Hand-over after the visit to a specialist maker of robot tooling that sells through dealers.

Its customers pack sweet bars, wafer cones and fish portions, which suction cups mark or drop. They want a two-finger soft vacuum gripper that screws in where a suction cup sits now. The maker expects to sell 3,000 a year.

**Goods**
- 10 to 45 mm wide, up to 25 mm high, up to 3 mm off centre.
- 150 g, lifted at up to 1 g. Take friction as 0.5.
- Close in 0.3 s, and open without a second air line.

**Machine (given)**
- Port: M10 x 1.5 female thread, 12 mm deep, air through its middle. It has a flat metal face 20 mm across and a countersink no wider than the thread.
- Fitters carry a 17 mm spanner and tighten to 4 N m.
- Vacuum up to 0.6 bar. The release pulse is regulated to 0.3 bar at most.
- The robot can be taught whatever angle the gripper ends up at.

**Room and mass**
- At any moment: 90 mm in the closing direction, 55 mm across, 90 mm below the port face. Other grippers hang beside it.
- Under 50 g, since up to eight share one light robot.

**Surroundings**
- 0 to 60 °C, wet, washed daily with neutral detergent.
- Whatever touches the goods must suit food contact (EC 1935/2004). If a piece of it tears off, the line's metal detector must find it.

**Dealers and cost**
- Dealers want to renew what wears at their own bench, with hand tools and without glue.
- Our cost, tooling share included, should stay near 20 euros.

**Design reasoning**

## What one pick asks of each pad

Lifting 150 g at 1 g takes 0.15 × 9.81 × 2 = 2.9 N. Two pads at a friction of 0.5 must then each press with 2.9 / (2 × 0.5) = 2.9 N. The pads sit some 50 mm below the finger roots, so each root needs about 0.15 N m, and slightly more on narrow goods.

The other load cases are 0.6 bar of vacuum, the 0.3 bar release pulse and 4 N m on the mounting thread.

## One chamber for both fingers

| Option | Sized at the limits | Verdict |
|---|---|---|
| A vacuum pocket in each finger that bends it | 23 mm wide, 10 mm deep: 0.06 N/mm² × 230 mm² × 5 mm = 0.07 N m | Half of what is needed, before the rubber's own stiffness |
| Piston with links and hinged rubber fingers | 40 mm piston: 75 N | Strong enough, but adds a sliding seal, pivots and links to wash and pay for |
| Rubber chamber with the fingers standing on its domed floor | 42.2 mm inside: 0.06 × π × 21.1² = 84 N | Chosen |

Vacuum lifts the floor, and the fingers tilt inward with it. The rubber is piston, hinge and return spring, so the fingers open when the chamber is vented. The chamber's outside diameter is 48 mm, within the 55 mm limit across.

## Floor, band and web

The floor is 1.8 mm thick at its centre, so that it turns over easily. The band round it must stay round meanwhile, so it is 3.2 to 3.5 mm thick. Bending stiffness goes with the cube of thickness, which makes the band about six times as stiff.

A web 3 mm thick ties both fingers to the middle of the floor. It is an arch, 41 mm above the tips in the middle and lower towards the fingers. Over the edge of a 45 mm piece it still leaves 29.6 mm with the fingers open. Its joints flex at every grip, so they have 0.8 mm blends.

## Fingers and their force

The tips stand 53.6 mm apart, which leaves 4.3 mm on each side of the widest goods. Each finger turns about the lower corner of the band, 51 mm above the lowest rib. It needs 30.4° to bring the pads together.

Each pad has seven cross ribs, 1 mm high at 2 mm pitch, which leave gaps for water and crumbs.

The given values below are estimates at 0.6 bar, still to be tested.

| Goods | Pad force needed / given | Root moment needed / given |
|---|---|---|
| 10 mm wide | 2.9 / 2.3 N | 0.17 / 0.13 N m |
| 30 mm wide | 2.9 / 3.2 N | 0.16 / 0.17 N m |
| 50 mm wide | 2.9 / 5 N | 0.12 / 0.20 N m |

Narrow goods fall short, because the rubber has used up more of the force by then. The chamber must therefore grow from 48 mm towards the 55 mm limit, until a pad gives 2.9 N on 10 mm goods. How far has to be worked out and tested, and it costs mass and closing time. A wider floor also rises further, and must not land on the fitting before the pads grip.

## Hollow fingers, for the cure

A solid finger would be about 13 mm thick from its inner face to the knuckle. Cure time grows with the square of thickness, and press time is a large part of this piece's cost. A blind pocket from the chamber cores each finger down to 28 mm above its tip. It leaves 2 mm at the inner face and 2.3 mm at the flanks, and nothing solid is thicker than about 9 mm. The pockets don't drive the fingers.

## Holding the rubber without glue

Bonding would be simple, but it rules out renewal at the dealer's bench. Instead, the mouth of the body ends in a bead, which is clamped between a cap above and a retainer inside.

- The rim is 4.7 mm high in a 3.9 mm gap, a squeeze of 17 %. At a modulus of 5.5 MPa that gives 0.17 × 5.5 × π(16² − 14²) = 180 N. I design for 200 N. The cap's lip on the shoulder adds an estimated 60 N, so cap, retainer and fitting must carry 260 N.
- The release pulse pushes with 0.03 × π × 16² = 24 N, so the joint stays shut.
- The fitting screws into the retainer until its pilot seats there. The squeeze is thus set by sizes and not by the fitter's feel.
- Keys and dogs lock body, retainer and cap against turning. Holding the cap's collar therefore holds the nut.

## The port and the air path

Cap and fitting could be one turned piece, but the cap is 42.1 mm across. That takes 41 cm³ of bar for a length of 29.5 mm, against 8 cm³ for a 19 mm fitting. The cost aim decides for a moulded cap and a small fitting.

The fitting is aluminium, at about 3.2 cm³ and 8.6 g. In steel it would weigh 25 g and take the gripper to 60 g.

Its spanner flats are 10 mm tall, which is all the room between port face and cap. Common 17 mm spanners are some 7 to 9 mm thick, so flats of 6 mm would shut them out. The extra 4 mm weigh 2.6 g.

Tightening to 4 N m pulls with about 4 / (0.2 × 0.010) = 2,000 N. The 8 mm neck round the 6 mm bore has 22 mm², so it sees 91 MPa. Even if all 4 N m twisted the neck, that would add 58 MPa of shear: √(91² + 3 × 58²) = 136 MPa, just under half the alloy's yield of 276 MPa.

The bore narrows to 4 mm in the lower end. At 6 mm, the 6.5 mm thread relief would have a wall of only 0.25 mm.

At full vacuum the floor can land on the fitting's end and shut the bore. Two crossed slots there, 2 × 0.6 mm, leave four openings with 4.8 mm² in all.

One O-ring seals the pilot in the cap. A second lies in the shoulder round the neck and stands 0.28 mm proud, so the port face squeezes it before metal meets metal. There are no cables or hoses, as air comes through the port.

## Pieces and how they are made

| Piece | Material | Process | What the process asks |
|---|---|---|---|
| Body | Silicone, blue, metal-detectable food grade, 70 Shore A | Compression moulded round a core, with two loose cores for the pockets | The 28 mm mouth stretches by half over the 42.2 mm core, and by up to three quarters over the 49 mm core of a 55 mm chamber, which must be tried |
| Cap | PP | Injection moulded | Draft; parts at the skirt's lip |
| Retainer | PA6-GF30 | Injection moulded round the nut | Nut's underside bare, so the mould can shut on it |
| Fitting | Aluminium 6061-T6 | Turned, milled, anodised | Gland wall leans 32° so that a ball mill reaches under the thread |
| Thin nut M8 x 1, 4 mm high | Stainless steel 304 | Bought | – |
| O-rings 10 x 1.5 and 7.65 x 1.78 | NBR | Bought | – |

At 3,000 a year, one simple mould for each moulded piece is enough.

## Assembly and renewal

1. Hold the body by its band and wet its mouth.
2. Push the retainer through, past its place, and draw it back until its keys lie in the rim's notches.
3. Lay the cap on, with its dogs in the retainer's slots.
4. Roll the 10 x 1.5 ring onto the fitting. Hold the collar in soft jaws and screw the fitting in to 1.2 N m.
5. Roll the second ring over the stud into its gland, on a thin sleeve.

To renew the body, a dealer unscrews the fitting, lifts off the cap and peels the old mouth over the retainer's flange. The other pieces are used again.

## Check against the brief

| Target | Verdict |
|---|---|
| 150 g at 1 g, 10 to 45 mm wide | Missed on narrow goods: at 10 mm, 115 g at 1 g or 150 g at 0.5 g. From 30 mm up it isn't shown: 3.2 N against 2.9 N is a margin of about a tenth, on an estimate. The wider chamber must raise both; to be tested |
| 45 mm wide, 3 mm off centre | Met: 4.3 mm free on each side when centred, 1.3 mm on the near side at worst |
| 25 mm high | Met: at least 26 mm under the web at the goods' edge |
| Close in 0.3 s | To be tested: 30.4° at an estimated 150°/s is 0.2 s before the wider chamber, which has more air to draw out, and depends on the ejector |
| Opens without a second line | Met: the rubber springs back |
| M10 port, 17 mm spanner, 4 N m | Port met: 10 mm of stud in 12 mm of thread, and a 19 mm head on the 20 mm face. Torque met: 136 MPa against 276 MPa in the neck. The spanner is met up to 9 mm thick, with 10 − 9 = 1 mm to spare, which takes in the common ones. The thickest in use is still to be measured; each further mm of flats would add about 0.7 g, and 8 mm of height are free |
| 90 mm in the closing direction | Met with the 48 mm chamber: 73 mm at rest, about 78 mm when the release pulse spreads the fingers by an estimated 5°. Not shown for the wider chamber, which adds 7 mm at most: 85 mm leaves little room, so its spread must be worked out and tested |
| 55 mm across | Met: 48 mm before the wider chamber, which must stay within the limit even while the release pulse swells it |
| 90 mm below the port | Met: about 82 mm |
| Under 50 g | To be weighed with the wider chamber: about 43 g before it, which leaves just under 7 g |
| 0 to 60 °C, wet, detergent | To be tested: PP creeps under the clamp when warm, and PA6 swells when wet. The stresses in cap and retainer under a lasting 260 N at 60 °C must be worked out first |
| Food contact, metal detection | By choice of silicone grade; detection to be tested on the line. Food contact still needs a declaration to EC 1935/2004 and a migration test of the moulded body |
| Renewal with hand tools, no glue | Met, with soft-jawed pliers on the collar. By hand, 1.2 N m at a friction of 0.3 would need a pinch of 1.2 / (2 × 0.3 × 0.014) = 143 N |
| Near 20 euros | Not costed: pieces, assembly and tooling share at 3,000 a year must be added up before release. Served by the one-piece body, hollow fingers, moulded cap, small fitting and bought nut; the relief valve comes on top, once for each release line |

Weak spots that I accept, save the last, which stays open:
- Cap, retainer and O-rings aren't metal-detectable. They don't touch the goods.
- The fingers point wherever the stud's thread tightens, so the robot must be taught that angle.
- The gripper has no relief valve of its own, so the release pulse must never come straight from the line. A regulator can fail or be set wrong and the body fly off, so I supply a relief valve for each release line, to sit behind the regulator. It is set at 0.35 bar and chosen to pass the line's full flow, which the dealer must state with the order; it adds to the cost.
- The gland under the thread costs a milling step.
- The flexing life of the rubber is unproven. The buyer must say how many grips a body should last, and a flex test with the wider chamber must show them before release.

## Weak on narrow goods

The model that follows still has the 48 mm chamber. Its release has to wait for the wider one.

design.py (build123d, millimetres) builds the pieces and their assembly, and ends with product, the parts list, where each made piece names the folder of its shop programs. Its other words: bodies: what moves as one, the first standing still; joins: how the copies of a body hold; order: each copy with the way it comes from, and how far; show: about six seconds of the product at work; stands: false if it is held, hung or bolted down; mounted: what a wall, door or bench holds; limbs: a latch, tab or flap that bends as part of its piece; yearly: how many are made in a year; spec: the ratings, loads, sizes and flows of such a product; drives: what moves each axis; tools: tool points with their payload.

FILE: design.py
"""Two-finger soft vacuum gripper. Vacuum lifts the floor of a silicone chamber, and the two fingers that stand on it swing shut.

Z runs along the fitting from the fingertips, X is the closing direction, Y lies across the pads. Pairs are (radius or x, z).
"""

import functools
import math

from build123d import *


TIP_GAP = 53.6
EDGE, BREAK = 0.5, 0.3

# Chamber, outside
DOME_Z, DOME_EDGE = 43, (20.8, 49.7)
BAND_LOW, BAND_HIGH, BAND_ROUND = (24, 54.3), (22.9, 61.1), 2
SEAT, LIP_PRESS = (20.5, 63.5), 0.5  # the shoulder is moulded so much higher than the skirt's lip, which stays shut on it

# Rim: it ends in an upright bead, which is the chamber's seal and hooks into the cap
MOUTH_D, RIM_UNDER, RIM_H = 28, 62, 4.7
BEAD_W, BEAD_H, BEAD_ROUND = 2, 1.9, 0.9
BEAD_R, BEAD_TOP = MOUTH_D / 2 + BEAD_W, RIM_UNDER + RIM_H
BEAD_FOOT = BEAD_TOP - BEAD_H

# Chamber, inside: the band is thinnest at its foot, where the fingers hinge; the floor has turned over by 0.15 bar of vacuum, and rises 17 at 0.6 bar
FLOOR_T, BAND_FOOT_T, BAND_TOP_T, FLOOR_CORNER_Z = 1.8, 2.8, 3.7, 52
FLOOR_ROUND, ROOF_ROUND = 1, 1.6

# Finger: its top and back are cones about Z; each flat facet has a point and its angles
ROOT, ROOT_SLOPE, KNUCKLE_R, ELBOW = (21.8, 50.5), 30, 30.8, (36.5, 24)
FLANK_AT, FLANK_SPREAD, FLANK_LEAN = (34, 7.5, 20.5), 22, 11.5
BEVEL_AT, BEVEL_TURN, BEVEL_LEAN, BEVEL_ROUND = (36.4, 3.4, 24), 33, 12, 0.8
INNER_TOP, THROAT_X, THROAT_TOP, THROAT_FLOOR = (11.7, 49.8), 28.85, 23.8, 18.2
THROAT_ROUNDS, THROAT_FALL = (6, 1.4), 6
INNER_LEAN = math.degrees(math.atan2(THROAT_X - INNER_TOP[0], INNER_TOP[1] - THROAT_TOP))

# Wings and web: each runs into finger and dome with a blend, since the roots flex at every grip
WING_T, WING_AT, WING_SPREAD, WING_LEAN = 2.9, (26.3, 9.2, 44.2), 12, 38.5
WING_ROUND, WING_BLEND, ROOT_BLEND = 1, 2, 0.6
WEB_T, WEB_Z, WEB_FLAT, WEB_SLOPE, WEB_ROUND, WEB_BLEND = 3, 41, 9.9, 42, 10, 0.8

# A blind pocket from the chamber cores each finger out, so that the body is a thin-walled moulding that cures evenly and strips
POCKET_WALL, FLANK_WALL, POCKET_T, POCKET_END, POCKET_ROUND = 2, 2.3, 4.7, (31.5, 28), 1

# Pad
PAD_CORNER, PAD_SPREAD, PAD_LEAN = (33.8, 11.6, 18.1), 20, 6
PAD_SHOULDER, PAD_ROOT_ROUND, PAD_EDGE = 35, 2, 0.3
LIP_Z, LIP_SLOPE, LIP_ROUND = 13.8, 27, 9
TIP_X, TIP_BEVEL, TIP_ROUND, NOSE_ROUND = 29.4, 47, 0.8, 1.3
GROOVE_AT, GROOVE_R, HEEL_ROUND = (33.9, 5), 3, 1.3
RIBS, RIB_PITCH, RIB_Z = 7, 2, 1.1
RIB_T, RIB_H, RIB_L, RIB_ROUND = 1, 1, 18.6, 0.4

# Cap
CAP_TOP, COLLAR_D, COLLAR_FOOT, COLLAR_ROUND = 71.7, 28, (14.5, 68.5), 1
SKIRT_EDGE, SKIRT_LIP = (20.8, 64.5), (21.05, 63.9)
CAP_WALL, ROOF_T, DRAFT, BORE_DRAFT, LEAD_IN = 1.6, 2.6, 1, 0.6, 0.6
HUB_BORE, HUB_L, PLAY, AXIAL_PLAY = 12.6, 3.3, 0.2, 0.3
HUB_END = CAP_TOP - HUB_L

# Clamp: cap and retainer squeeze the rim by 17 %, with some 200 N; wet and at the loosest sizes it holds 1.2 bar, four times the blow-off
CAP_SQUEEZE, FLANGE_SQUEEZE, BEAD_PLAY, SKIRT_RELIEF = 0.4, 0.4, 0.5, 0.5
SEAL_Z, FLANGE_Z = BEAD_TOP - CAP_SQUEEZE, RIM_UNDER + FLANGE_SQUEEZE

# Clocking: two keys of the retainer lie in notches under the rim, and two dogs of the cap in slots of the retainer
KEY_W, KEY_H, KEY_R, DOG_W, DOG_T, DOG_L, KEY_TAPER = 3, 1.2, 16, 5, 1.4, 2.5, 15

# Retainer: moulded round a nut; its spigot hangs in the mouth by 3 % of stretch, and its flange reaches 2.6 under the rim
SPIGOT_D, SPIGOT_H, SPIGOT_LEAD = 28.8, 3.4, (0.7, 1.2)
FLANGE_D, FLANGE_T, FLANGE_LEAD = 34, 1.9, (2.2, 1.1)
RETAINER_WALL, BOSS_D, RETAINER_BORE, OVER_NUT, NUT_PROUD = 1.6, 18, 8.4, 1.5, 0.7
STAYS, STAY_T = 6, 1.1
SCREW_D, SCREW_PITCH, NUT_AF, NUT_H, NUT_CHAMFER = 8, 1, 13, 4, 30
PILOT_END = HUB_END - AXIAL_PLAY
NUT_Z = PILOT_END - OVER_NUT - NUT_H

# Fitting: stud M10 x 1.5 to ISO 261, tightened to 4 N m; spanner flats 17 to ISO 272
STUD_D, STUD_PITCH, STUD_L, STUD_CHAMFER, NECK_D, NECK_L = 10, 1.5, 10, 1, 8, 1.7
HEAD_D, HEAD_H, HEAD_AF, HEAD_FACE_D, HEAD_CHAMFER = 19, 10, 17, 15, 1  # common spanners are up to 9 thick
BORE_D = 6
SHOULDER_Z = CAP_TOP + HEAD_H
STUD_TOP, PILOT_D = SHOULDER_Z + STUD_L, HUB_BORE - PLAY
# Its lower end screws into the nut until the pilot seats on the retainer, which sets the rim's squeeze; 1.2 N m locks it, with 10 MPa on the seat
RELIEF_D, RELIEF_L, SCREW_CHAMFER, SCREW_PROUD = 6.5, 1.5, 0.6, 0.4
SMALL_BORE_D, BORE_DEPTH, DRILL_POINT = 4, 22, 140
SCREW_END = NUT_Z - SCREW_PROUD
# At full vacuum the floor lands on the screw's end: two crossed slots, as deep as its chamfer, keep the air bore open
AIR_SLOT_W, AIR_SLOT_H = 2, SCREW_CHAMFER

# The pilot's O-ring is squeezed 22 % in the cap's hub
RING_D, RING_CORD, RING_Z, RING_GROOVE_D, RING_GROOVE_W = 10, 1.5, 69.9, 10.3, 2

# The stud's O-ring, size 011 to ISO 3601, is stretched 5 % round the neck; when the shoulder meets the tool it is squeezed 16 % and fills 83 % of its gland
STUD_RING_D, STUD_RING_CORD, GLAND_DEPTH, GLAND_R = 7.65, 1.78, 1.5, 1
GLAND_LEAN = 32  # the gland's outer wall leans with the ball mill that reaches under the thread, so its edge is a little wider
GLAND_Z = SHOULDER_Z - GLAND_DEPTH
GLAND_AT = (NECK_D / 2 + GLAND_R, GLAND_Z + GLAND_R)

# Each finger bends about the band's lower corner: vacuum closes it until the last ribs meet, and the blow-off spreads it
FLEXURE, FLEX_W, CLOSE, SPREAD = (21.5, 52.5), 36, 30.4, 5
VACUUM_BAR, PAYLOAD_KG, GRAMS = 0.6, 0.15, 43
BLOW_OFF_BAR, LIFT_G = 0.3, 1  # the most that the machine's regulator and the robot's lift may give
# At full vacuum and under the payload a pad presses with 2.3 N on work 10 wide and 3.2 N on 30, some 50 below its root, and with 5 N on 50, some 40 below it.
# At a friction of 0.5 that lifts the payload at 1 g from 30 wide, and at 0.5 g on work 10 wide
RATED_NM, PEAK_NM, SPEED = 0.13, 0.2, 150  # on narrow work, on wide work; the speed is the ejector's, an estimate
WEIGHT_N, BLOW_OFF_N = PAYLOAD_KG * 9.81, BLOW_OFF_BAR / 10 * math.pi * BEAD_R ** 2


def tan(angle):
    return math.tan(math.radians(angle))


def sin(angle):
    return math.sin(math.radians(angle))


def cos(angle):
    return math.cos(math.radians(angle))


def top_z(r):
    """Height of the finger's top at radius r."""
    return ROOT[1] - (r - ROOT[0]) * tan(ROOT_SLOPE)


def inner_x(z, depth=0):
    """The finger's inner face at height z, or the plane that lies so deep behind it."""
    return INNER_TOP[0] + (INNER_TOP[1] - z) * tan(INNER_LEAN) + depth / cos(INNER_LEAN)


def face_x(z):
    """The pad's face, under its ribs, at height z."""
    return TIP_GAP / 2 + RIB_H + (z - RIB_Z) * tan(PAD_LEAN)


def pair(at, normal):
    """A facet's plane and its mirror image on the finger's other side."""
    return [Plane(origin=(at[0], side * at[1], at[2]), z_dir=(normal[0], side * normal[1], normal[2])) for side in (1, -1)]


def lying_in(edges, planes):
    return [e for e in edges if any(all(abs(p.to_local_coords(e @ t).Z) < 0.001 for t in (0, 0.5, 1)) for p in planes)]


def round_corners(sketch, *corners):
    for at, radius in corners:
        fillet(sketch.vertices().sort_by_distance(at)[0], radius)


FLANKS = pair(FLANK_AT, (-tan(FLANK_SPREAD), 1, -tan(FLANK_LEAN)))
BEVELS = pair(BEVEL_AT, (1, tan(BEVEL_TURN), tan(BEVEL_LEAN)))
WING_SIDES = pair(WING_AT, (tan(WING_SPREAD), 1, -tan(WING_LEAN)))
PAD_SIDES = pair(PAD_CORNER, (-tan(PAD_SPREAD), 1, 0))
PAD_SHOULDERS = pair(PAD_CORNER, (-tan(PAD_SPREAD), 1, 1 / (cos(PAD_SPREAD) * tan(PAD_SHOULDER))))
ACROSS = Plane(origin=(0, 0, 0), x_dir=(0, -1, 0), z_dir=(-1, 0, 0))
OUTWARD, HANGING = (Align.MIN, Align.CENTER, Align.MIN), (Align.CENTER, Align.CENTER, Align.MAX)
# Bounds of the blanks that a finger is cut from
BEFORE_PAD, BEHIND_PAD, WIDE = THROAT_X - 4, ELBOW[0] + 6, 50
BEFORE_ROOT, IN_FLOOR, OVER_ROOT = 8, 47.5, 58


def wings():
    """The finger's top runs on to both sides as a conical plate, which dies into the dome at one end and into the flank at the other."""
    under = [(r, top_z(r) - WING_T / cos(ROOT_SLOPE)) for r in (BEFORE_ROOT - 1, WIDE)]
    with BuildPart() as plate:
        with BuildSketch(ACROSS):
            Polygon((0, under[0][1]), *under, (WIDE, OVER_ROOT), (0, OVER_ROOT), align=None)
        revolve(axis=Axis.Z, revolution_arc=180)
        for plane in WING_SIDES:
            split(bisect_by=plane, keep=Keep.BOTTOM)
        with Locations((BEFORE_ROOT, 0, WEB_Z + 1)):
            Box(BEHIND_PAD - BEFORE_ROOT, WIDE, OVER_ROOT - WEB_Z, align=OUTWARD, mode=Mode.INTERSECT)
        fillet(lying_in(plate.faces().filter_by(GeomType.CONE).edges(), WING_SIDES), WING_ROUND)
    return plate.part


def finger_facets():
    """Flanks with their wings, bevels, the pad's shoulders, and the inner face with its throat."""
    with BuildPart() as shoulders:
        with Locations((BEFORE_PAD - 1, 0, -2)):
            Box(BEHIND_PAD - BEFORE_PAD + 2, 3 * PAD_CORNER[1], ELBOW[1] + 6, align=OUTWARD)
        for plane in PAD_SHOULDERS:
            split(bisect_by=plane, keep=Keep.BOTTOM)
    with BuildPart() as facets:
        with Locations((BEFORE_ROOT, 0, LIP_Z)):
            Box(BEHIND_PAD - BEFORE_ROOT, WIDE, OVER_ROOT - LIP_Z, align=OUTWARD)
        for plane in FLANKS:
            split(bisect_by=plane, keep=Keep.BOTTOM)
        add(wings())
        fillet(lying_in(lying_in(facets.edges(), FLANKS), WING_SIDES), WING_BLEND)
        for plane in BEVELS:
            split(bisect_by=plane, keep=Keep.BOTTOM)
        fillet(lying_in(lying_in(facets.edges(), FLANKS), BEVELS), BEVEL_ROUND)
        add(shoulders.part)
        on_shoulders = lying_in(facets.edges(), PAD_SHOULDERS)
        fillet([e for e in on_shoulders if BEFORE_PAD < e.center().X < BEHIND_PAD and 1 < abs(e.center().Y) < FLANK_AT[1] + 1], PAD_ROOT_ROUND)
        throat = [(THROAT_X, THROAT_TOP), (THROAT_X, THROAT_FLOOR)]
        lip = (BEFORE_PAD, THROAT_FLOOR - (THROAT_X - BEFORE_PAD) * tan(THROAT_FALL))
        with BuildSketch(Plane.XZ) as side:
            Polygon((0, IN_FLOOR), (inner_x(IN_FLOOR), IN_FLOOR), *throat, lip,
                    (BEFORE_PAD, -1), (BEHIND_PAD, -1), (BEHIND_PAD, BEAD_TOP), (0, BEAD_TOP), align=None)
            round_corners(side, *zip(throat, THROAT_ROUNDS))
        extrude(amount=WIDE / 2, both=True, mode=Mode.INTERSECT)
        inner = [f for f in facets.faces() if abs(f.normal_at().Y) < 0.001 and f.center().X < THROAT_X + 0.1 and lip[1] < f.center().Z < WEB_Z]
        fillet([e for f in inner for e in f.edges() if (e @ 0).Y * (e @ 1).Y > 0], EDGE)
    return facets.part


@functools.cache
def finger_back():
    """The cones of top, back and pad, the flats that square the pad's corners, the groove and the bevelled tip."""
    foot = (ELBOW[0] - (ELBOW[1] + 2) * tan(PAD_LEAN), -2)
    knuckle, crown = [(r, top_z(r)) for r in (KNUCKLE_R, INNER_TOP[0])]
    below, nose = [(TIP_X + z / tan(TIP_BEVEL), z) for z in (foot[1] - 1, GROOVE_AT[1] - 1)]
    with BuildPart() as back:
        with BuildSketch(ACROSS):
            Polygon((0, foot[1]), foot, ELBOW, knuckle, crown, (0, crown[1]), align=None)
        revolve(axis=Axis.Z, revolution_arc=180)
        with Locations((BEFORE_PAD, 0, 0)):
            Box(PAD_CORNER[0] - BEFORE_PAD, 2 * PAD_CORNER[1] + 2, PAD_CORNER[2], align=OUTWARD)
        with BuildSketch(Plane.XZ) as hollow:
            Polygon(below, (BEHIND_PAD, below[1]), (BEHIND_PAD, nose[1]), nose, align=None)
            with Locations((GROOVE_AT[0] + GROOVE_R, GROOVE_AT[1])):
                SlotCenterToCenter(2 * GROOVE_R, 2 * GROOVE_R)
            round_corners(hollow, (nose, NOSE_ROUND))
        extrude(amount=WIDE, both=True, mode=Mode.SUBTRACT)
    return back.part


def round_pad():
    """All that lies before the pad's face and lip, beside it and under its tip."""
    top = PAD_CORNER[2] + 2
    lip, tip = (face_x(LIP_Z), LIP_Z), (face_x(0), 0)
    with BuildPart() as pad:
        with BuildSketch(Plane.XZ) as side:
            Polygon((lip[0] - (top + 1 - LIP_Z) * tan(LIP_SLOPE), top + 1), lip, tip, (BEHIND_PAD, 0), (BEHIND_PAD, top + 1), align=None)
            round_corners(side, (lip, LIP_ROUND), (tip, TIP_ROUND))
        extrude(amount=WIDE / 2, both=True)
        for plane in PAD_SIDES:
            split(bisect_by=plane, keep=Keep.BOTTOM)
        fillet([e for e in lying_in(pad.edges(), PAD_SIDES) if e.center().Z < top and e.center().X < ELBOW[0]], EDGE)
    with BuildPart() as room:
        with Locations((BEFORE_PAD - 2, 0, -3)):
            Box(BEHIND_PAD - BEFORE_PAD + 1, WIDE, top + 3, align=OUTWARD)
        add(pad.part, mode=Mode.SUBTRACT)
    return room.part


def pad_ribs():
    """Seven ribs across the pad and a lower one along it."""
    face = Plane(origin=(face_x(RIB_Z), 0, RIB_Z), x_dir=(0, -1, 0), z_dir=(-1, 0, tan(PAD_LEAN)))
    with BuildPart() as ribs:
        with BuildSketch(face):
            with Locations(*[(0, k * RIB_PITCH) for k in range(RIBS)]):
                SlotOverall(RIB_L, RIB_T)
        extrude(amount=RIB_H, both=True)
        fillet(lying_in(ribs.edges(), [face.offset(RIB_H)]), RIB_ROUND)
        with BuildSketch(face):
            Rectangle(RIB_T, (RIBS - 1) * RIB_PITCH, align=(Align.CENTER, Align.MIN))
        extrude(amount=RIB_H - 0.1, both=True)
    return ribs.part


def finger():
    """The finger on the +X side, still solid."""
    heel_z = GROOVE_AT[1] + GROOVE_R
    with BuildPart() as one:
        add(finger_facets())
        add(finger_back(), mode=Mode.INTERSECT)
        add(round_pad(), mode=Mode.SUBTRACT)
        heel = one.edges().filter_by_position(Axis.Z, heel_z - 0.1, heel_z + 0.1)
        fillet([e for e in heel if e.center().X > GROOVE_AT[0] + 0.1 or abs(e.center().Y) > PAD_CORNER[1] / 2], HEEL_ROUND)
        # Soft edges along wings and knuckle and down the back, and round the pad's back, shoulders and lip
        top = one.faces().filter_by(GeomType.CONE).sort_by(Axis.Z)[-1]
        knuckle = [e for e in top.edges() if e.center().X > ROOT[0] - WING_T]
        back = [e for e in lying_in(one.edges(), BEVELS) if abs(e.center().Y) < FLANK_AT[1] - 2 and ELBOW[1] + 5 < e.center().Z < WEB_Z]
        fillet(knuckle + back, EDGE)
        pad = [e for e in lying_in(one.edges(), PAD_SIDES + PAD_SHOULDERS) if e.center().X > PAD_CORNER[0] - 0.1 and abs(e.center().Y) > FLANK_AT[1] + 2]
        lip = one.edges().filter_by(Axis.Y).sort_by_distance((BEFORE_PAD, 0, THROAT_FLOOR))[0]
        fillet([*pad, lip], PAD_EDGE)
        add(pad_ribs())
    return one.part


def web():
    """One thin arch from finger to finger under the dome: it ties them to the middle of the floor."""
    foot = (THROAT_X + 1, WEB_Z - (THROAT_X + 1 - WEB_FLAT) * tan(WEB_SLOPE))
    half = [(WEB_FLAT, WEB_Z), foot, (WING_AT[0], WING_AT[2])]
    with BuildPart() as arch:
        with BuildSketch(Plane.XZ) as side:
            Polygon(*half, (0, ROOT[1]), *[(-x, z) for x, z in half[::-1]], align=None)
            round_corners(side, ((WEB_FLAT, WEB_Z), WEB_ROUND), ((-WEB_FLAT, WEB_Z), WEB_ROUND))
        extrude(amount=WEB_T / 2, both=True)
        fillet([e for e in arch.edges() if abs(e.center().Y) > WEB_T / 4 and e.center().Z < WEB_Z + 0.1 and abs(e.center().X) < BEFORE_PAD], EDGE)
    return arch.part


@functools.cache
def body_outside():
    """Dome, band, shoulder and bead with both fingers and the web, still solid."""
    shoulder, foot, crown = (SEAT[0], SEAT[1] + LIP_PRESS), (BEAD_R, BEAD_FOOT), (BEAD_R, BEAD_TOP)
    with BuildPart() as outside:
        with BuildSketch(ACROSS) as section:
            with BuildLine():
                dome = TangentArc((0, DOME_Z), DOME_EDGE, tangent=(1, 0))
                TangentArc(DOME_EDGE, BAND_LOW, tangent=dome % 1)
                Polyline(BAND_LOW, BAND_HIGH, shoulder, foot, crown, (0, BEAD_TOP), (0, DOME_Z))
            make_face()
            round_corners(section, (BAND_LOW, BAND_ROUND), (BAND_HIGH, BAND_ROUND), (shoulder, BAND_ROUND), (foot, EDGE), (crown, BEAD_ROUND))
        revolve(axis=Axis.Z)
        right = finger()
        add([right, right.mirror(Plane.YZ)])
        fillet(outside.edges(Select.NEW), ROOT_BLEND)
        add(web())
        cheeks = lying_in(outside.edges(), pair((0, WEB_T / 2, 0), (0, 1, 0)))
        fillet([e for e in cheeks if e.bounding_box().max.Z > DOME_Z], WEB_BLEND)
    return outside.part


def keys(z, play):
    """Two tapered keys that stand on height z in the fingers' plane; with play, the notches for them."""
    inner = (SPIGOT_D - RETAINER_WALL) / 2
    with BuildPart() as both:
        with BuildSketch(Plane.YZ.offset(inner)):
            with Locations((0, z)):
                Trapezoid(KEY_W + play, KEY_H, 90 - KEY_TAPER, align=(Align.CENTER, Align.MIN))
        extrude(amount=KEY_R + play - inner)
        mirror(about=Plane.YZ)
    return both.part


@functools.cache
def chamber():
    """The room inside the body, with the mouth and the notches under its rim; the mould's core has this shape."""
    mouth, bottom = MOUTH_D / 2, (0, DOME_Z + FLOOR_T)
    corner, eave, rim = (BAND_LOW[0] - BAND_FOOT_T, FLOOR_CORNER_Z), (BAND_HIGH[0] - BAND_TOP_T, RIM_UNDER), (mouth, RIM_UNDER)
    with BuildPart() as room:
        with BuildSketch(Plane.XZ) as section:
            with BuildLine():
                TangentArc(bottom, corner, tangent=(1, 0))
                Polyline(corner, eave, rim, (mouth, BEAD_TOP), (0, BEAD_TOP), bottom)
            make_face()
            round_corners(section, (corner, FLOOR_ROUND), (eave, ROOF_ROUND), (rim, EDGE))
        revolve(axis=Axis.Z)
        add(keys(RIM_UNDER, PLAY))
    return room.part


@functools.cache
def pocket():
    """The room inside the finger on the +X side, parallel to its inner face and flanks; it opens into the chamber's floor."""
    top, (end_x, end_z) = FLOOR_CORNER_Z + POCKET_ROUND, POCKET_END
    front, back = POCKET_WALL, POCKET_WALL + POCKET_T
    heel = (end_x, end_z + (inner_x(end_z, back) - end_x) / tan(INNER_LEAN))
    with BuildPart() as room:
        with BuildSketch(Plane.XZ):
            Polygon((inner_x(top, front), top), (inner_x(end_z, front), end_z), POCKET_END, heel, (inner_x(top, back), top), align=None)
        extrude(amount=WIDE / 2, both=True)
        for plane in FLANKS:
            split(bisect_by=plane.offset(-FLANK_WALL), keep=Keep.BOTTOM)
        fillet([e for e in room.edges() if e.center().Z < top - 0.1], POCKET_ROUND)
    return room.part


def make_body():
    with BuildPart() as body:
        add(body_outside())
        add(chamber(), mode=Mode.SUBTRACT)
        add([pocket(), pocket().mirror(Plane.YZ)], mode=Mode.SUBTRACT)
        fillet(body.edges().group_by(Axis.Z)[-1].sort_by(SortBy.LENGTH)[0], BEAD_ROUND)
    return body.part


def make_cap():
    hub, wall, groove, roof = HUB_BORE / 2 + CAP_WALL, COLLAR_D / 2 - CAP_WALL, BEAD_R + BEAD_PLAY, CAP_TOP - ROOF_T
    collar, hub_top, wall_top = (COLLAR_D / 2, CAP_TOP), (hub + (roof - HUB_END) * tan(DRAFT), roof), (wall - (roof - SEAL_Z) * tan(DRAFT), roof)
    hook = (groove, BEAD_FOOT + SKIRT_RELIEF)
    groove_top = (groove - (SEAL_Z - hook[1]) * tan(DRAFT), SEAL_Z)
    with BuildPart() as cap:
        # Collar and skirt; under them the hub, the face that the bead seals on, and the step that it hooks behind
        with BuildSketch(Plane.XZ) as section:
            with BuildLine():
                Polyline(SKIRT_EDGE, COLLAR_FOOT, collar, (0, CAP_TOP), (0, HUB_END), (hub, HUB_END), hub_top, wall_top, (wall, SEAL_Z), groove_top, hook, SEAT)
                ThreePointArc(SEAT, SKIRT_LIP, SKIRT_EDGE)
            make_face()
            round_corners(section, (collar, BREAK), (COLLAR_FOOT, COLLAR_ROUND), (wall_top, COLLAR_ROUND), (hub_top, EDGE), (groove_top, EDGE), (hook, BREAK))
        revolve(axis=Axis.Z)
        # Dogs
        with BuildSketch(Plane.XY.offset(SEAL_Z)):
            with PolarLocations(wall + DOG_T / 2, 2, start_angle=90):
                Rectangle(DOG_T, DOG_W)
        extrude(amount=-DOG_L, taper=DRAFT)
        chamfer(cap.edges().filter_by(Axis.Y).filter_by_position(Axis.Z, SEAL_Z - DOG_L - 0.1, SEAL_Z - DOG_L + 0.1), EDGE)
        # Seat for the fitting's pilot and O-ring
        mouth = HUB_BORE / 2 + HUB_L * tan(BORE_DRAFT)
        with Locations((0, 0, CAP_TOP)):
            Cone(HUB_BORE / 2, mouth, HUB_L, align=HANGING, mode=Mode.SUBTRACT)
            Cone(HUB_BORE / 2, mouth + LEAD_IN * tan(30), LEAD_IN, align=HANGING, mode=Mode.SUBTRACT)
    return cap.part


def make_fitting():
    bore, small_bore, stud, neck, head = BORE_D / 2, SMALL_BORE_D / 2, STUD_D / 2, NECK_D / 2, HEAD_D / 2
    pilot, relief, screw, drilled = PILOT_D / 2, RELIEF_D / 2, SCREW_D / 2, STUD_TOP - BORE_DEPTH
    wall = (GLAND_AT[0] + GLAND_R * cos(GLAND_LEAN), GLAND_AT[1] - GLAND_R * sin(GLAND_LEAN))
    with BuildPart() as fitting:
        with BuildSketch(Plane.XZ):
            Polygon((screw - SCREW_CHAMFER, SCREW_END), (screw, SCREW_END + SCREW_CHAMFER), (screw, PILOT_END - RELIEF_L),  # screw
                    (relief, PILOT_END - RELIEF_L), (relief, PILOT_END),  # relief
                    (pilot - BREAK, PILOT_END), (pilot, PILOT_END + BREAK), (pilot, CAP_TOP),  # pilot
                    (head, CAP_TOP), (head, SHOULDER_Z - HEAD_CHAMFER), (HEAD_FACE_D / 2, SHOULDER_Z),  # head
                    (wall[0] + (SHOULDER_Z - wall[1]) * tan(GLAND_LEAN), SHOULDER_Z), wall, (neck, GLAND_AT[1]),  # gland
                    (neck, SHOULDER_Z + NECK_L), (stud, SHOULDER_Z + NECK_L + stud - neck),  # neck
                    (stud, STUD_TOP - STUD_CHAMFER), (stud - STUD_CHAMFER, STUD_TOP),  # stud
                    (bore + BREAK, STUD_TOP), (bore, STUD_TOP - BREAK), (bore, drilled),  # air bore
                    (small_bore, drilled - (bore - small_bore) / tan(DRILL_POINT / 2)), (small_bore, SCREW_END + BREAK), (small_bore + BREAK, SCREW_END),
                    align=None)
            with Locations((RING_GROOVE_D / 2, RING_Z)):
                Rectangle(pilot, RING_GROOVE_W, align=(Align.MIN, Align.CENTER), mode=Mode.SUBTRACT)
            with Locations(GLAND_AT):
                Circle(GLAND_R, mode=Mode.SUBTRACT)
        revolve(axis=Axis.Z)
        # Spanner flats
        with BuildSketch(Plane.XY.offset(CAP_TOP)):
            with PolarLocations(HEAD_AF / 2, 2):
                Rectangle(head, HEAD_D, align=(Align.MIN, Align.CENTER))
        extrude(amount=HEAD_H, mode=Mode.SUBTRACT)
        # Air slots
        with BuildSketch(Plane.XY.offset(SCREW_END)):
            Rectangle(PILOT_D, AIR_SLOT_W)
            Rectangle(AIR_SLOT_W, PILOT_D)
        extrude(amount=AIR_SLOT_H, mode=Mode.SUBTRACT)
    return fitting.part


def make_nut():
    flat, corner = NUT_AF / 2, NUT_AF / 2 / cos(30)
    bevel = (corner - flat) * tan(NUT_CHAMFER)
    with BuildPart() as nut:
        with BuildSketch(Plane.XZ):
            Polygon((SCREW_D / 2, 0), (flat, 0), (corner, bevel), (corner, NUT_H - bevel), (flat, NUT_H), (SCREW_D / 2, NUT_H), align=None)
        revolve(axis=Axis.Z)
        with BuildSketch():
            RegularPolygon(flat, 6, major_radius=False)
        extrude(amount=NUT_H, mode=Mode.INTERSECT)
    return nut.part


def make_retainer():
    """The origin is the middle of the nut's underside."""
    bore, boss, spigot, flange = RETAINER_BORE / 2, BOSS_D / 2, SPIGOT_D / 2, FLANGE_D / 2
    inside, lean = spigot - RETAINER_WALL, SPIGOT_H * tan(DRAFT)
    ledge, slot = FLANGE_Z - NUT_Z, SEAL_Z - DOG_L - AXIAL_PLAY - NUT_Z
    low, spigot_top, boss_top = ledge - FLANGE_T, ledge + SPIGOT_H, NUT_H + OVER_NUT
    heel, nose, edge = (flange - FLANGE_LEAD[0], low), (flange, low + FLANGE_LEAD[1]), (flange, ledge)
    spigot_root, boss_root, boss_edge = (inside, ledge), (boss, NUT_PROUD + RETAINER_WALL), (boss - lean, boss_top)
    with BuildPart() as retainer:
        # Flange and spigot, each with its lead-in, and the boss round the nut
        with BuildSketch(Plane.XZ) as section:
            Polygon((0, low), heel, nose, edge, (spigot, ledge),
                    (spigot - lean, spigot_top - SPIGOT_LEAD[1]), (spigot - SPIGOT_LEAD[0], spigot_top), (inside + lean, spigot_top),
                    spigot_root, boss_root, boss_edge, (0, boss_top), align=None)
            round_corners(section, (nose, EDGE), (edge, BREAK), ((spigot, ledge), BREAK), (spigot_root, EDGE), (boss_root, COLLAR_ROUND), (boss_edge, EDGE))
        revolve(axis=Axis.Z)
        # Stays from boss to spigot
        with BuildSketch(Plane.XY.offset(ledge - EDGE)):
            with PolarLocations((boss + inside) / 2, STAYS):
                Rectangle(inside - boss + 2 * EDGE, STAY_T)
        extrude(amount=SPIGOT_H, taper=DRAFT)
        # The dish under them leaves room for the rising floor
        with Locations((0, 0, NUT_PROUD)):
            Cone(inside, boss - EDGE, NUT_PROUD - low, align=HANGING, mode=Mode.SUBTRACT)
        # Keys for the rim, slots for the cap's dogs
        add(keys(ledge, 0))
        with BuildSketch(Plane.XY.offset(slot)):
            with PolarLocations(inside, 2, start_angle=90):
                Rectangle(3 * RETAINER_WALL, DOG_W + PLAY)
        extrude(amount=DOG_L, taper=-DRAFT, mode=Mode.SUBTRACT)
        # Room of the nut, and the bore for the fitting's screw
        add(make_nut(), mode=Mode.SUBTRACT)
        with Locations((0, 0, boss_top)):
            Cylinder(bore, boss_top - low, align=HANGING, mode=Mode.SUBTRACT)
            Cone(bore, bore + BREAK, BREAK, align=HANGING, mode=Mode.SUBTRACT)
    return retainer.part


def make_o_ring():
    with BuildPart() as ring:
        Torus((RING_D + RING_CORD) / 2, RING_CORD / 2)
    return ring.part


def make_stud_o_ring():
    """As it lies stretched round the neck."""
    with BuildPart() as ring:
        Torus((NECK_D + STUD_RING_CORD) / 2, STUD_RING_CORD / 2)
    return ring.part


if __name__ == "__main__":
    assembly = Compound(children=[
        Location() * make_fitting(),  # Fitting-1
        Location((0, 0, RING_Z)) * make_o_ring(),  # O-ring-1
        Location() * make_cap(),  # Cap-1
        Location((0, 0, NUT_Z)) * make_retainer(),  # Retainer-1
        Location((0, 0, NUT_Z)) * make_nut(),  # Nut-1
        Location() * make_body(),  # Body-1
        Location((0, 0, GLAND_Z + STUD_RING_CORD / 2)) * make_stud_o_ring(),  # Stud O-ring-1
    ])

FINGERS = {"right finger": 1, "left finger": -1}


def limb(name, side):
    """A finger with its half of floor and web; a positive angle closes it."""
    x0, x1 = sorted((0, side * BEHIND_PAD))
    return {"name": name, "of": "Body-1", "box": [[x0, -FLEX_W / 2, -1], [x1, FLEX_W / 2, ROOT[1]]],
            "at": [side * FLEXURE[0], 0, FLEXURE[1]], "axis": [0, side, 0], "range": [-SPREAD, CLOSE]}


def grip(angle, seconds):
    """One chamber works both fingers, so they always move together."""
    return {"move": dict.fromkeys(FINGERS, angle), "seconds": seconds}


product = {
    "name": "Two-finger soft vacuum gripper",
    "yearly": 3000,  # an estimate
    "pieces": {
        # The body's silicone is a metal-detectable food grade of 70 Shore A
        "Body": {"folder": "body", "material": "silicone", "finish": "#24387f rubber"},
        "Cap": {"folder": "cap", "material": "PP", "finish": "#b0b0c2 translucent plastic"},
        "Fitting": {"folder": "fitting", "material": "aluminium 6061-T6", "finish": "#262626 anodised", "threads": [
            {"male": True, "d": STUD_D, "pitch": STUD_PITCH, "from": [0, 0, STUD_TOP], "to": [0, 0, SHOULDER_Z + NECK_L]},
            {"male": True, "d": SCREW_D, "pitch": SCREW_PITCH, "from": [0, 0, SCREW_END], "to": [0, 0, PILOT_END - RELIEF_L]}]},
        "Retainer": {"folder": "retainer", "material": "PA6-GF30", "finish": "#c8c6bc plastic"},
        "Nut": {"bought": f"ISO4035 M{SCREW_D}x{SCREW_PITCH}", "material": "stainless steel 304", "finish": "stainless steel"},
        "O-ring": {"bought": f"ORING {RING_D}x{RING_CORD}", "material": "rubber NBR", "finish": "black rubber"},
        "Stud O-ring": {"bought": f"ORING {STUD_RING_D}x{STUD_RING_CORD}", "material": "rubber NBR", "finish": "black rubber"},
    },
    "bodies": {"gripper": ["Fitting-1", "O-ring-1", "Cap-1", "Retainer-1", "Nut-1", "Body-1", "Stud O-ring-1"]},
    # The stud's O-ring grips the neck all round by its own stretch
    "joins": [["Retainer-1", "Nut-1", "overmould"], ["Stud O-ring-1", "Fitting-1", "press"]],
    # There is no hinge: the whole floor rolls upward, and the fingers bend a little themselves
    "limbs": [limb(name, side) for name, side in FINGERS.items()],
    # There is one drive for both fingers: the chamber's floor is its piston, and the rubber its return spring
    "drives": [{"joint": name, "by": ["Body-1", name], "rated": RATED_NM, "peak": PEAK_NM, "speed": SPEED, "brake": False} for name in FINGERS],
    "tools": [{"on": "Body-1", "at": [0, 0, RIB_Z + (RIBS - 1) * RIB_PITCH / 2], "payload_kg": PAYLOAD_KG}],
    # Supply: vacuum of 0.15 to 0.6 bar through the fitting's bore into the chamber; blow-off from a regulator with a relief valve behind it. There are no cables, boards or sensors.
    "order": [
        {"group": "clamp", "steps": [{"put": ["Nut-1"]}, {"put": ["Retainer-1"], "from": [0, 0, 1], "travel": 8}]},  # comes from the mould as one
        {"put": ["Body-1"]},  # held by its band in a nest
        # Gripped by its boss, the retainer is pushed through the wetted mouth with 70 N, 10 past its place, and drawn back into the rim
        {"put": ["@clamp"], "path": [[0, 0, -10], [0, 0, 20]]},
        {"put": ["Cap-1"], "from": [0, 0, 1], "travel": 8},
        {"group": "port", "steps": [{"put": ["Fitting-1"]}, {"put": ["O-ring-1"], "from": [0, 0, -1], "travel": 10}]},
        {"put": ["@port"], "from": [0, 0, 1], "travel": 12},  # screwed in by its flats while the cap's collar is held
        {"put": ["Stud O-ring-1"], "from": [0, 0, 1], "travel": 12},  # rolled over the thread on a thin sleeve
    ],
    "show": [grip(CLOSE / 2, 1), grip(CLOSE / 2, 0.5), grip(0, 0.7), grip(CLOSE, 1.3), grip(CLOSE, 0.8), grip(-SPREAD, 1), grip(0, 0.7)],
    "stands": False,
    "mounted": ["Fitting-1"],
    # Each pressure is a vacuum, and the air is drawn out of a closed chamber
    "spec": {"grams": GRAMS, "size": [2 * ELBOW[0], 2 * BAND_LOW[0], STUD_TOP], "mates": [["Fitting-1", f"M{STUD_D}"]],
             # The payload while it is lifted, the blow-off's thrust inside the bead, and full vacuum
             "loads": [{"on": "Body-1", "newtons": round(WEIGHT_N * (1 + LIFT_G), 1), "way": [0, 0, -1]},
                       {"on": "Body-1", "newtons": round(BLOW_OFF_N), "way": [0, 0, -1], "at": [0, 0, DOME_Z + FLOOR_T]},
                       {"in": "Body-1", "bar": VACUUM_BAR}, {"in": "Cap-1", "bar": VACUUM_BAR}],
             "flows": [{"of": "air", "bar": VACUUM_BAR, "in": [0, 0, STUD_TOP - 1], "out": [0, 0, BAND_LOW[1]], "bore": SMALL_BORE_D}]},
}
